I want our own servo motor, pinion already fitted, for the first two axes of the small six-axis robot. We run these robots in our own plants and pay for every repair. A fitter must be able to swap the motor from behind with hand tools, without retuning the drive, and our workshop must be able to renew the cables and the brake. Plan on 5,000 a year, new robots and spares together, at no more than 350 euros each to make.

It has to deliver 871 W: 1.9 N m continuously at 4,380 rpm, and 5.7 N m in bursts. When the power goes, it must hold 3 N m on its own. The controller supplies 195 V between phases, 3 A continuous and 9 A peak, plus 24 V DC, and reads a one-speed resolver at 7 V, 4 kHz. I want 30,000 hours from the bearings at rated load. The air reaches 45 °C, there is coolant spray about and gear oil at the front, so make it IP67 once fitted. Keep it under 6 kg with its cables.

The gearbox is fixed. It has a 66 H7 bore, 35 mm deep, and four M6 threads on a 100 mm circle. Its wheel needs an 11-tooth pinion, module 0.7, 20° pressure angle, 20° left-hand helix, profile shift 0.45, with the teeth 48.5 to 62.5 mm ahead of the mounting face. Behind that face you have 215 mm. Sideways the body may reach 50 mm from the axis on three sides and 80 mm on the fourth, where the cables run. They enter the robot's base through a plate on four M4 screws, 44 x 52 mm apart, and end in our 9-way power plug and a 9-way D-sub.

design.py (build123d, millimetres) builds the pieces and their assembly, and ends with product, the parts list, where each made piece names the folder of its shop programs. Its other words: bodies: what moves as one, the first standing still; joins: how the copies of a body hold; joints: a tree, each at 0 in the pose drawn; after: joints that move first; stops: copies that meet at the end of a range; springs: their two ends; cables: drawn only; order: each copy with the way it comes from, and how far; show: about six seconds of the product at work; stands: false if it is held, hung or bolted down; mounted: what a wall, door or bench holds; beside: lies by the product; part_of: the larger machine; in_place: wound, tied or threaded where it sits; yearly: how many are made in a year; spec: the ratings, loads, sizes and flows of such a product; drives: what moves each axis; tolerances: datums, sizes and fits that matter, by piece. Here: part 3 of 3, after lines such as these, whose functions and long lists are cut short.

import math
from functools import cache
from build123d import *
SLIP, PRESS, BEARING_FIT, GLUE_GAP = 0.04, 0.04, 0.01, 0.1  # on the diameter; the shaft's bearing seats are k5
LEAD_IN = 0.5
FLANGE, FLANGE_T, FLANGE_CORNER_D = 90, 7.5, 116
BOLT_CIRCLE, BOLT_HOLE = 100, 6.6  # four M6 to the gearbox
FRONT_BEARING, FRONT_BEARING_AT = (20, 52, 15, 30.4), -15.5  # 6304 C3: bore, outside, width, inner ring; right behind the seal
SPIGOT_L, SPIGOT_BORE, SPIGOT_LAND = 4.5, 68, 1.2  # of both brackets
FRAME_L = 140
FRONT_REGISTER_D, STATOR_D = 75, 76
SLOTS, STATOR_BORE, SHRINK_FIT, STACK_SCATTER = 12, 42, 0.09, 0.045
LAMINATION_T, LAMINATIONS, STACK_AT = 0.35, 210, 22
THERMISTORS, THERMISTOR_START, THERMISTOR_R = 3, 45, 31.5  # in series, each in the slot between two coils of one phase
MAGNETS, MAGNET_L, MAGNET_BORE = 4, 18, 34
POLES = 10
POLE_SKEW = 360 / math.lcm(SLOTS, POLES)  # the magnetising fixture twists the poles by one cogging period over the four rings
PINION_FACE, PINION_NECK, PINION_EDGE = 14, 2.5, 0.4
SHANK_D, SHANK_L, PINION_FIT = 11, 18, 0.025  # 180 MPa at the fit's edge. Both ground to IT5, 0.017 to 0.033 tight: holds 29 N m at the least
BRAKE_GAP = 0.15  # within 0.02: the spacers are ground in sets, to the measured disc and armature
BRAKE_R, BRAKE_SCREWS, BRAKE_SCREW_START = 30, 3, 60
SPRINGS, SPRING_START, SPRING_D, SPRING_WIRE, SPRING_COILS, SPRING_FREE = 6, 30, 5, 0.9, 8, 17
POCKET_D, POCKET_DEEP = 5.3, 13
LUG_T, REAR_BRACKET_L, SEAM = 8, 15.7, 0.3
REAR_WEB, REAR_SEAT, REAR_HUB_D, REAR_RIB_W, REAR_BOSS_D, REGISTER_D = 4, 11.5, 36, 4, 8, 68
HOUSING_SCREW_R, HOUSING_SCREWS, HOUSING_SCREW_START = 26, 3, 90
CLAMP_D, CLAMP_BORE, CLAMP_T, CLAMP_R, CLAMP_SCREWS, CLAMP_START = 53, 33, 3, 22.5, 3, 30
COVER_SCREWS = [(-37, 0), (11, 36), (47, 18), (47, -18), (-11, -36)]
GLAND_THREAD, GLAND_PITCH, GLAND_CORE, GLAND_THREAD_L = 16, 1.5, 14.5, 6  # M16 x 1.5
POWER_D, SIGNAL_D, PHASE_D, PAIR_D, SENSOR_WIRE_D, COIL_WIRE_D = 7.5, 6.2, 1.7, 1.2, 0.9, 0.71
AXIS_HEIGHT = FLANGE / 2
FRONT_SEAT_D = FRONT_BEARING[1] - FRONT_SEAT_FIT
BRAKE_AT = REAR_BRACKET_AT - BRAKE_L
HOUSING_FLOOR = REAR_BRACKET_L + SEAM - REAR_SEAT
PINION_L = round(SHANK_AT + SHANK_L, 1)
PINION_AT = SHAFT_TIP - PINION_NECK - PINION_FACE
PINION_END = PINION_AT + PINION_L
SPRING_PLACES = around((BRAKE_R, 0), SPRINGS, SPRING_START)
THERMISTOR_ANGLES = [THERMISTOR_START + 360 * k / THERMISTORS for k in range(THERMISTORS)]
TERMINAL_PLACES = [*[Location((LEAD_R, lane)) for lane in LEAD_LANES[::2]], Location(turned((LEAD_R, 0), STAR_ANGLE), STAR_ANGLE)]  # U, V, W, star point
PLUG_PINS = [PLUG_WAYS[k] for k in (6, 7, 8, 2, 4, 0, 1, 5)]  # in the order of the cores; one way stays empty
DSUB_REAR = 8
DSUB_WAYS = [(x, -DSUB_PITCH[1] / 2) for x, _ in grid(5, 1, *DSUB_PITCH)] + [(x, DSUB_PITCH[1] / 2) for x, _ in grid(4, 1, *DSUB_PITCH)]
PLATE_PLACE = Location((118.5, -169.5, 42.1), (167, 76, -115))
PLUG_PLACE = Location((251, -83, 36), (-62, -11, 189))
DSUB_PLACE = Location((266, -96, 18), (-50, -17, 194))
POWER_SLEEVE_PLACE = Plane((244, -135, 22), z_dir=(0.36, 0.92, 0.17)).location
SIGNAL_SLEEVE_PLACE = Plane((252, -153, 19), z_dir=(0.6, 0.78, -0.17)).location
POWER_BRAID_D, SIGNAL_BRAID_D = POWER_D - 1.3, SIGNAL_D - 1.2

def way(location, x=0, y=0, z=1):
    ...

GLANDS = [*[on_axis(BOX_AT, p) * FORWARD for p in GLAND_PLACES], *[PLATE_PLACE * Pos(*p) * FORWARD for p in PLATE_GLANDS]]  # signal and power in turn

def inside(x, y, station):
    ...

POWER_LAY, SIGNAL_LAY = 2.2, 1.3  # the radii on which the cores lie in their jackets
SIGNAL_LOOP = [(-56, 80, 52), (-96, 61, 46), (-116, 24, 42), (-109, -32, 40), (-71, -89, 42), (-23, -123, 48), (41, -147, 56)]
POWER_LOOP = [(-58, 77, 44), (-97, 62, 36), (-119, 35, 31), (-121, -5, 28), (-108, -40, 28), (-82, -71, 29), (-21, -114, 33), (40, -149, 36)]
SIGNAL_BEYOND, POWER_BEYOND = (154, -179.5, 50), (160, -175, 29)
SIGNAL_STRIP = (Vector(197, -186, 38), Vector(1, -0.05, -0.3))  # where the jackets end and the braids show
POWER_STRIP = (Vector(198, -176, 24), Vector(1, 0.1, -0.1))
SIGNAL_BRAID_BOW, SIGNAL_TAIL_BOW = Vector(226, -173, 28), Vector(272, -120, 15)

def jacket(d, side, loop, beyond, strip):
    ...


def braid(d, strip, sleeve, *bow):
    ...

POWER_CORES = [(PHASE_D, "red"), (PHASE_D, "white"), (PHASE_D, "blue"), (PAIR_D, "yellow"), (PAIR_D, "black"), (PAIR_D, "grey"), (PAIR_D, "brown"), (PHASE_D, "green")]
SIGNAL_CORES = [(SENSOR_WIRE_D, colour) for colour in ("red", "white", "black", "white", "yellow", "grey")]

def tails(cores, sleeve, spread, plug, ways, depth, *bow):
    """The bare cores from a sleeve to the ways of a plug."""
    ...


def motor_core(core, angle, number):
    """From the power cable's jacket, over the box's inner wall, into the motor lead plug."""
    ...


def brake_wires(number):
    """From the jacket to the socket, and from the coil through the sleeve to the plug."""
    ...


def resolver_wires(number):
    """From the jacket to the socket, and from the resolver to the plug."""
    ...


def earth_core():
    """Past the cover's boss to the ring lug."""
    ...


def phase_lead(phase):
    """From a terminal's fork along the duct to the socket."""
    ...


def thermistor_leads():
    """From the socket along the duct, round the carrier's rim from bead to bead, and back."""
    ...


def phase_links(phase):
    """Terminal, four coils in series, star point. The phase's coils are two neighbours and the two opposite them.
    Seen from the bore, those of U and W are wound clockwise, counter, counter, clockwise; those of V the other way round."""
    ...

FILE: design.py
# Supplies, all from the robot's controller, which also holds the fuses, the overcurrent trip and the stop circuit:
#   drive, 3 x 195 V, 3 A rated, 9 A peak: power plug, cores U V W of 0.75 mm2, motor lead connector, lead duct, terminal pins, 3 x 4 coils, star point
#   brake, 24 V DC, 0.67 A: power plug, yellow and black cores, brake lead connector, brake coil; a stop or a broken core closes the brake
#   thermistor input, 2.5 V, 1 mA: power plug, grey and brown cores, motor lead connector, lead duct, three PTCs in series, one in each phase
#   earth: power plug, green-yellow core, ring lug on its own screw in the rear housing; the braids end in the box's glands, where only the jackets are drawn
#   resolver, 7 V at 4 kHz, 50 mA, sine and cosine back: signal plug, three pairs, resolver lead connector, resolver stator
CABLES = [
    jacket(SIGNAL_D, 0, SIGNAL_LOOP, SIGNAL_BEYOND, SIGNAL_STRIP), jacket(POWER_D, 1, POWER_LOOP, POWER_BEYOND, POWER_STRIP),
    braid(SIGNAL_BRAID_D, SIGNAL_STRIP, SIGNAL_SLEEVE_PLACE, SIGNAL_BRAID_BOW), braid(POWER_BRAID_D, POWER_STRIP, POWER_SLEEVE_PLACE),
    *tails(POWER_CORES, POWER_SLEEVE_PLACE, POWER_LAY, PLUG_PLACE, PLUG_PINS, 2),
    *tails(SIGNAL_CORES, SIGNAL_SLEEVE_PLACE, SIGNAL_LAY, DSUB_PLACE, DSUB_WAYS, -DSUB_REAR, SIGNAL_TAIL_BOW),
    *[motor_core(POWER_CORES[core], angle, number) for number, (core, angle) in enumerate([(0, 270), (5, 180), (1, 135), (6, 45), (2, 90)])], earth_core(),
    *[piece for k in range(2) for piece in brake_wires(k)], *[piece for k in range(len(SIGNAL_CORES)) for piece in resolver_wires(k)],
    *[phase_lead(phase) for phase in range(3)], *thermistor_leads(),
    *[link for phase in range(3) for link in phase_links(phase)],
]


# ---------------------------------------------------------------- product

def copies(name, count):
    return [f"{name}-{k + 1}" for k in range(count)]


def made(folder, material, finish, **more):
    return {"folder": folder, "material": material, "finish": finish, **more}


def bought(name, material, finish, grams, **more):
    return {"bought": name, "material": material, "finish": finish, "grams": grams, **more}


def put(names, side, travel):
    """A step of the order: side is 1 from the rear, -1 from the front, or a direction."""
    return {"put": [names] if isinstance(names, str) else names, "from": [side, 0, 0] if isinstance(side, int) else list(side), "travel": travel}


def fits(*features):
    """Round features that are held closer than usual: diameter, a z on it, and the band about that diameter."""
    return {"features": [{"at": [0, round(d / 2, 4), round(z, 2)], "size": band} for d, z, band in features]}


def gland_steps(number, seal):
    out = way(GLANDS[number - 1])
    return [put([f"Gland body-{number}", seal, f"Gland nut-{number}"], out, 15)]


PAINT = "#d9dfdc paint"
GLAND = "brass EMC cable gland M16 x 1.5, cable 5 to 8 mm, with O-ring, IP68"
FRONT_BALL_BEARING = "sealed deep-groove ball bearing 6304-2RZ C3, 20 x 52 x 15"
RESOLVER = "brushless resolver size 15, one speed, 7 V 4 kHz, bore 9.52 with keyway"
SPIGOT_LANDS = (SPIGOT_LAND / 2, SPIGOT_L - 2 * LEAD_IN)  # either side of the O-ring's groove
REGISTER_LANDS = (REAR_SEAT + LEAD_IN, REAR_BRACKET_L - 2 * LEAD_IN)
MAGNET = f"sintered neodymium ring magnet 40.6 x 34 x 18, radially oriented, grade 38SH, unmagnetised ({POLES} poles after bonding, skewed {POLE_SKEW:g} degrees along the rotor)"
BRAKE_COIL = "potted brake coil 24 V DC 16 W"
POWER_PLUG = "9-way latching pin plug, 13 A 250 V, with crimp contacts"
SIGNAL_PLUG = "D-sub DE-9 crimp plug"
MOTOR_CONNECTOR = "5-way keyed wire-to-wire connector, pitch 3, 10 A 600 V"
BRAKE_CONNECTOR = "2-way keyed wire-to-wire connector, pitch 3, 5 A"
RESOLVER_CONNECTOR = "6-way keyed wire-to-wire connector, pitch 2.5, 3 A"
STACK, LINERS, WEDGES, COILS = copies("Stator lamination", LAMINATIONS), copies("Slot liner", SLOTS), copies("Slot wedge", SLOTS), copies("Stator coil", SLOTS)
TERMINALS, BEADS = copies("Terminal pin", len(TERMINAL_PLACES)), copies("Thermistor", THERMISTORS)
ROTOR_MAGNETS, BRAKE_SPRINGS = copies("Rotor magnet", MAGNETS), copies("Brake spring", SPRINGS)
SHAFT_AXIS = {"at": [0, 0, AXIS_HEIGHT], "axis": [1, 0, 0]}

product = {
    "name": "Robot servo motor with pinion",
    "yearly": 5000,
    "part_of": "six-axis industrial robot",
    "stands": False,
    "mounted": ["Front bracket-1", "Gland plate-1"],
    "beside": ["Flange O-ring-1", "Label backing-1", "Heat label-1", "Voltage label-1"],
    "pieces": {
        "Front bracket": made("front_bracket", "aluminium A380", "aluminium"),
        "Frame": made("frame", "aluminium 6063-T6", PAINT),
        "Rear bracket": made("rear_bracket", "aluminium A380", PAINT),
        "Rear housing": made("rear_housing", "aluminium A380", PAINT),
        "Rear cover": made("rear_cover", "aluminium A380", PAINT),
        "Cover gasket": made("cover_gasket", "rubber NBR", "black rubber"),
        "Stator lamination": made("stator_lamination", "electrical steel M270-35A", "steel"),
        "Slot liner": made("slot_liner", "PET", "white plastic"),
        "Slot wedge": made("slot_wedge", "PET", "#d8c9a0 plastic"),
        "End insulator": made("end_insulator", "PBT-GF30 V0", "black plastic"),
        "Terminal carrier": made("terminal_carrier", "PBT-GF30 V0", "#e8e2cf plastic"),
        "Lead duct": made("lead_duct", "PBT-GF30 V0", "black plastic"),
        "Shaft": made("shaft", "alloy steel 42CrMo4", "steel"),  # from bar that is bought quenched and tempered, 30 HRC
        "Pinion": made("pinion", "case-hardening steel 16MnCr5", "steel"),  # the flanks stay as hobbed and hardened, not ground
        "Rotor core": made("rotor_core", "steel C45", "steel"),
        "Brake body": made("brake_body", "free-cutting steel 11SMnPb30", "zinc steel"),
        "Brake armature": made("brake_armature", "mild steel S235", "blackened steel"),
        "Brake end plate": made("brake_end_plate", "mild steel S235", "blackened steel"),
        "Brake disc": made("brake_disc", "bakelite", "brown plastic"),  # a phenolic friction lining with fibres and fillers
        "Brake hub": made("brake_hub", "sintered steel", "steel"),
        "Brake spacer": made("brake_spacer", "free-cutting steel 11SMnPb30", "steel"),
        "Brake spring": made("brake_spring", "spring steel", "steel"),
        "Resolver clamp": made("resolver_clamp", "galvanised steel DX51D", "zinc steel"),
        "Gland plate": made("gland_plate", "aluminium A380", PAINT),
        "Rating label": made("rating_label", "PET", "white plastic"),
        "Heat label": made("heat_label", "PET", "#e6df7c plastic"),
        "Label backing": made("label_backing", "PET", "#eceff3 plastic"),
        "Voltage label": made("voltage_label", "PET", "#f2d800 plastic"),
        "Front screw": {"bought": "ISO4762 M4x12"},
        "Rear screw": {"bought": "ISO4762 M4x20", "finish": PAINT},
        "Housing screw": {"bought": "ISO4762 M4x12"},
        "Cover screw": {"bought": "ISO4762 M4x10", "finish": PAINT},
        "Brake screw": {"bought": "ISO7380 M4x40"},
        "Clamp screw": {"bought": "ISO4762 M3x8"},
        "Earth screw": {"bought": "ISO4762 M4x8"},
        "Resolver nut": {"bought": "ISO4035 M8x0.75"},
        "Dowel": {"bought": "ISO2338 3x8"},
        "Stator dowel": {"bought": "ISO2338 3x6", "finish": PAINT},
        "Front O-ring": {"bought": "ORING 72.5x1.5"},
        "Rear O-ring": {"bought": "ORING 73.5x1.5"},
        "Housing O-ring": {"bought": "ORING 67.5x1.5"},
        "Flange O-ring": {"bought": "ORING 73x2"},
        "Front bearing outer": bought(FRONT_BALL_BEARING, "steel", "steel", 98),
        "Front bearing inner": bought(FRONT_BALL_BEARING, "steel", "steel", 46),
        "Rear bearing outer": {"bought": "BEARING 6001"},
        "Rear bearing inner": {"bought": "BEARING 6001"},
        "Shaft seal": bought("rotary shaft seal 16 x 30 x 7, type AS, FKM", "rubber FKM", "#6b2e1e rubber", 7),
        "Bore circlip": bought("bore circlip DIN 472 52 x 2, groove 55 x 2.15", "spring steel", "blackened spring steel", 8.8, flexible=True),
        "Shaft circlip": bought("shaft circlip DIN 471 17 x 1, groove 16.2 x 1.1", "spring steel", "blackened spring steel", 0.8, flexible=True),
        "Front circlip": bought("shaft circlip DIN 471 20 x 1.2, groove 19 x 1.3", "spring steel", "blackened spring steel", 1.3, flexible=True),
        "Front shim": bought("shim ring 42 x 52 x 0.5, steel, DIN 988", "steel", "bright steel", 2.9),
        "Shaft shim": bought("shim ring 20 x 28 x 0.5, steel, DIN 988", "steel", "bright steel", 1.2),
        "Resolver washer": bought("spring lock washer M8, DIN 127 B, 8.1 x 14.8 x 2", "zinc steel", "zinc steel", 1.6),
        "Earth washer": bought("spring lock washer M4, DIN 127 B, 4.1 x 7.6 x 0.9", "zinc steel", "zinc steel", 0.2),
        "Wave washer": bought("wave spring washer for bearing 6001, 27.6 x 23 x 0.3, 40 N", "spring steel", "bright steel", 0.43, flexible=True),
        "Hub key": bought("parallel key DIN6885 A 5 x 5 x 10, steel C45", "steel C45", "bright steel", 1.8),
        "Resolver key": bought("parallel key DIN6885 A 3 x 3 x 10, steel C45", "steel C45", "bright steel", 0.66),
        "Rotor magnet": bought(MAGNET, "neodymium", "black paint", 52),
        "Rotor band": bought("glass-fibre banding tape with epoxy resin, class H, wound 0.2 thick", "glass fibre", "#c9c58f plastic", 3),
        "Stator coil": bought("enamelled copper winding wire 0.71 mm, class H, coil of 29 turns", "copper", "copper", 19),
        "Terminal pin": bought("tinned brass forked terminal pin, hollow swage shank 1.6", "brass", "tin", 0.17, set=True),
        "Thermistor": bought("PTC motor thermistor 130 C, one bead of a triple sensor, DIN 44082", "ceramic", "blue plastic", 0.2),
        "Brake coil": bought(BRAKE_COIL, "copper", "copper", 85),
        "Brake coil potting": bought(BRAKE_COIL, "epoxy resin", "black plastic", 6),
        "Resolver stator": bought(RESOLVER, "steel", "steel", 55),
        "Resolver rotor": bought(RESOLVER, "steel", "copper", 20),
        "Lead sleeve": bought("silicone-coated glass-fibre insulating sleeve 2.6 x 24", "silicone", "#b5442c rubber", 0.15),
        "Earth lug": bought("crimp ring terminal M4, bare, 0.5-1.5 mm2", "copper, tinned", "tin", 0.6),
        "Motor lead socket": bought(MOTOR_CONNECTOR, "PA6", "white plastic", 1.2),
        "Motor lead plug": bought(MOTOR_CONNECTOR, "PA6", "white plastic", 1.4),
        "Brake lead socket": bought(BRAKE_CONNECTOR, "PA6", "white plastic", 0.5),
        "Brake lead plug": bought(BRAKE_CONNECTOR, "PA6", "white plastic", 0.6),
        "Resolver lead socket": bought(RESOLVER_CONNECTOR, "PA6", "black plastic", 1),
        "Resolver lead plug": bought(RESOLVER_CONNECTOR, "PA6", "black plastic", 1),

        "Gland body": bought(GLAND, "brass", PAINT, 20, threads=[{"male": True, "d": GLAND_THREAD, "pitch": GLAND_PITCH, "from": [0, 0, 0], "to": [0, 0, -GLAND_THREAD_L]}]),
        "Gland nut": bought(GLAND, "brass", "nickel-plated", 7.5),
        "Signal gland seal": bought(GLAND, "rubber", "black rubber", 0.8),
        "Power gland seal": bought(GLAND, "rubber", "black rubber", 0.6),
        "Cable tape": bought("PVC tape 22 mm, wound round both cables", "PVC", "#e0b81c plastic", 0.4),
        "Power sleeve": bought("heat-shrink sleeve 9.5 x 20", "polyolefin", "white plastic", 0.3),
        "Signal sleeve": bought("heat-shrink sleeve 9.5 x 23", "polyolefin", "white plastic", 0.4),
        "Power plug": bought(POWER_PLUG, "PA6", "black plastic", 8),
        "Power plug pin": bought(POWER_PLUG, "brass", "gold", 0.12),
        "Signal plug shell": bought(SIGNAL_PLUG, "steel", "#b4c8d0 paint", 3.5),
        "Signal plug insert": bought(SIGNAL_PLUG, "PBT", "black plastic", 2.5),
    },
    "bodies": {
        "stator": ["Front bracket-1", "Frame-1"],
        # The brake disc turns with the rotor, but floats along its hub and runs clear of both plates when the brake is open
        "rotor": ["Shaft-1", "Pinion-1", "Rotor core-1", *ROTOR_MAGNETS, "Rotor band-1", "Front bearing inner-1", "Rear bearing inner-1", "Shaft shim-1", "Front circlip-1",
                  "Hub key-1", "Brake hub-1", "Shaft circlip-1", "Brake disc-1", "Resolver key-1", "Resolver rotor-1", "Resolver washer-1", "Resolver nut-1"],
        "armature": ["Brake armature-1"],
    },
    "joins": [
        *[[a, b, "glue"] for a, b in zip(STACK, STACK[1:])],  # bonding varnish on the strip
        *[[sheet, "Frame-1", "press"] for sheet in STACK], ["Stator dowel-1", "Frame-1", "press"],  # the frame is shrunk on over heat-curing epoxy for 150 C, which holds the stack when the frame is hot
        *[[liner, piece, "glue"] for pieces in (COILS, WEDGES) for liner, piece in zip(LINERS, pieces)],  # the stator is varnished as a whole
        ["End insulator-1", STACK[0], "glue"], ["End insulator-2", STACK[-1], "glue"], ["Terminal carrier-1", "End insulator-2", "glue"],
        *[[bead, COILS[int(angle * SLOTS / 360)], "glue"] for bead, angle in zip(BEADS, THERMISTOR_ANGLES)],
        *[[pin, "Terminal carrier-1", "stake"] for pin in TERMINALS], ["Lead duct-1", "Terminal carrier-1", "glue"], ["Motor lead socket-1", "Lead duct-1", "glue"],
        ["Pinion-1", "Shaft-1", "press"], ["Rotor core-1", "Shaft-1", "press"],  # the core is shrunk on before it gets its magnets
        *[[piece, other, "glue"] for other in ("Rotor core-1", "Rotor band-1") for piece in ROTOR_MAGNETS],
        ["Front bearing inner-1", "Shaft-1", "press"], ["Rear bearing inner-1", "Shaft-1", "press"],
        ["Front bearing outer-1", "Front bracket-1", "press"], ["Shaft seal-1", "Front bracket-1", "press"],
        ["Brake coil potting-1", "Brake body-1", "glue"], ["Dowel-1", "Rear bracket-1", "press"],
        ["Lead sleeve-1", "Brake body-1", "glue"], ["Brake lead socket-1", "Rear housing-1", "glue"], ["Resolver lead socket-1", "Rear housing-1", "glue"],  # silicone, which peels off
        ["Rating label-1", "Frame-1", "glue"], ["Heat label-1", "Label backing-1", "glue"],
    ],
    "joints": [
        {"name": "shaft", "type": "hinge", "on": "stator", "moves": "rotor", **SHAFT_AXIS, "after": {"brake": BRAKE_GAP}},
        {"name": "brake", "type": "slide", "on": "stator", "moves": "armature", **SHAFT_AXIS, "range": [0, BRAKE_GAP]},
    ],
    "stops": [{"joint": "brake", "at": 0, "between": ["Brake armature-1", "Brake disc-1"]}, {"joint": "brake", "at": BRAKE_GAP, "between": ["Brake armature-1", "Brake body-1"]}],
    "springs": [{"copy": name, "from": ["armature", inside(*p, BRAKE_AT - BRAKE_GAP)], "to": ["stator", inside(*p, BRAKE_AT + POCKET_DEEP)]} for name, p in zip(BRAKE_SPRINGS, SPRING_PLACES)],
    "drives": [{"joint": "shaft", "by": ["Stator coil-1", "Rotor magnet-2"], "rated": 1.9, "peak": 5.7, "speed": 4380 * 6, "brake": True}],
    "cables": CABLES,
    "tolerances": {
        "Pinion": fits((SHANK_D + PINION_FIT, PINION_L - SHANK_L / 2, "js5")),
        "Shaft": fits((SHANK_D, PINION_END - SHANK_L / 2, "JS5")),
        "Stator lamination": fits((STATOR_D + SHRINK_FIT, LAMINATION_T / 2, [-STACK_SCATTER, STACK_SCATTER])),
        "Frame": fits((STATOR_D, FRAME_L / 2, "JS7"), (FRONT_REGISTER_D, SPIGOT_L, "JS7")),
        "Front bracket": fits((FRONT_SEAT_D, FRONT_BEARING_AT + FRONT_BEARING[2] / 2, "JS6"), *[(FRONT_REGISTER_D - SLIP, FLANGE_T + z, "js7") for z in SPIGOT_LANDS]),
        "Rear bracket": fits(*[(STATOR_D - SLIP, -z, "js7") for z in SPIGOT_LANDS], *[(REGISTER_D, z, "JS7") for z in REGISTER_LANDS]),
        "Rear housing": fits((REGISTER_D - SLIP, HOUSING_FLOOR / 2, "js7")),
    },
    "order": [
        {"put": ["Front bracket-1"]}, put(["Front bearing outer-1", "Front bearing inner-1"], 1, 30),
        put("Front shim-1", 1, 15), put("Bore circlip-1", 1, 15), put("Front O-ring-1", 1, 10),
        {"group": "rotor", "steps": [
            {"put": ["Shaft-1"]}, put("Pinion-1", -1, 30), put("Rotor core-1", 1, 170), *[put(piece, 1, 170) for piece in ROTOR_MAGNETS],
            {"put": ["Rotor band-1"], "in_place": "wound"}, put("Hub key-1", (0, 1, 0), 10), put("Brake hub-1", 1, 80), put("Shaft circlip-1", 1, 70),
            put(["Rear bearing outer-1", "Rear bearing inner-1"], 1, 45), put("Resolver key-1", (0, 1, 0), 10)]},  # the bearing's bore doesn't pass this key
        put("@rotor", 1, 80), put("Shaft shim-1", -1, 55), put("Front circlip-1", -1, 55), put("Shaft seal-1", -1, 45),
        {"group": "carrier", "steps": [{"put": ["Terminal carrier-1"]}, put(TERMINALS, 1, 10)]},  # swaged on the bench, with the forks held in line
        {"group": "stator", "steps": [
            {"put": STACK[:1]}, *[put(sheet, 1, 2) for sheet in STACK[1:]], put(LINERS, 1, 90), put("End insulator-1", -1, 10), put("End insulator-2", 1, 10),
            {"put": COILS, "in_place": "wound"}, put(WEDGES, -1, 90),  # from the front: the coils' links cross the slots at the rear
            put("@carrier", 1, 10), put(BEADS, 1, 25),
            put("Lead duct-1", 1, 10), put("Motor lead socket-1", 1, 15),  # the forks are soldered and tested in the open, before the duct goes on
            put("Frame-1", -1, 140), put("Stator dowel-1", (0, 1, 0), 10)]},
        # A fixture leads the frame on guide posts, and its centre holds the shaft's tail against the magnets' pull until the rear bracket is on
        put("@stator", 1, 185), put(copies("Front screw", 4), -1, 20),
        {"group": "brake", "steps": [
            {"put": ["Rear bracket-1"]}, put("Dowel-1", 1, 15), put("Rear O-ring-1", -1, 10), put("Housing O-ring-1", 1, 10), put("Brake body-1", -1, 10),
            put(["Brake coil-1", "Brake coil potting-1"], -1, 25), put("Lead sleeve-1", 1, 25), put(BRAKE_SPRINGS, -1, 20), put("Brake armature-1", -1, 10),
            put(copies("Brake spacer", BRAKE_SCREWS), -1, 10), put("Brake disc-1", -1, 10), put("Brake end plate-1", -1, 10), put(copies("Brake screw", BRAKE_SCREWS), -1, 45)]},
        # The brake was shut with its disc on a mandrel. The bearing enters its bore 5 before the splines meet, and the shaft is turned until they drop in
        put("@brake", 1, 75), put(copies("Rear screw", 4), 1, 30), put("Wave washer-1", 1, 35),
        put("Rear housing-1", 1, 60), put(copies("Housing screw", HOUSING_SCREWS), 1, 40),
        put("Earth lug-1", 1, 15), put("Earth washer-1", 1, 15), put("Earth screw-1", 1, 20),
        put(["Resolver stator-1", "Resolver rotor-1"], 1, 25), put("Resolver washer-1", 1, 10), put("Resolver nut-1", 1, 10),
        put("Resolver clamp-1", 1, 10), put(copies("Clamp screw", CLAMP_SCREWS), 1, 15),
        *gland_steps(1, "Signal gland seal-1"), *gland_steps(2, "Power gland seal-1"),
        put("Motor lead plug-1", 1, 30), put(["Brake lead socket-1", "Brake lead plug-1"], 1, 45), put(["Resolver lead socket-1", "Resolver lead plug-1"], 1, 45),
        put("Cover gasket-1", 1, 10), put("Rear cover-1", 1, 10), put(copies("Cover screw", len(COVER_SCREWS)), 1, 15),
        {"group": "plate", "steps": [{"put": ["Gland plate-1"]}, *gland_steps(3, "Signal gland seal-2"), *gland_steps(4, "Power gland seal-2")]},
        put("@plate", way(PLATE_PLACE), 20),  # plate and sleeves are threaded on from the cables' free ends, before the plugs are crimped on
        put("Power sleeve-1", way(POWER_SLEEVE_PLACE), 25), put("Signal sleeve-1", way(SIGNAL_SLEEVE_PLACE), 25), put(["Signal plug shell-1", "Signal plug insert-1"], way(DSUB_PLACE), 15),
        put(["Power plug-1", *copies("Power plug pin", len(POWER_CORES))], way(PLUG_PLACE), 15),
        {"put": ["Cable tape-1"], "in_place": "wound"}, put("Rating label-1", (0, 0, 1), 10),
        put(["Flange O-ring-1", "Label backing-1", "Voltage label-1"], (0, 0, 1), 10), put("Heat label-1", (0, 0, 1), 10),
    ],
    "show": [
        {"move": {"brake": BRAKE_GAP}, "seconds": 0.4}, {"move": {"shaft": 720}, "seconds": 2}, {"move": {"shaft": -360}, "seconds": 2.2},
        {"move": {"shaft": 0}, "seconds": 1}, {"move": {"brake": 0}, "seconds": 0.4},
    ],
    "spec": {
        "grams": 5400,
        "volts": 195, "watts": 871,
        "mates": [["Front bracket-1", f"PCD {BOLT_CIRCLE}"]],
        "loads": [{"joint": "shaft", "newton_metres": 5.7}, {"on": "Pinion-1", "newtons": 1500, "way": [0, 0, -1], "at": [PINION_AT + PINION_FACE / 2, 0, AXIS_HEIGHT]}],
    },
}
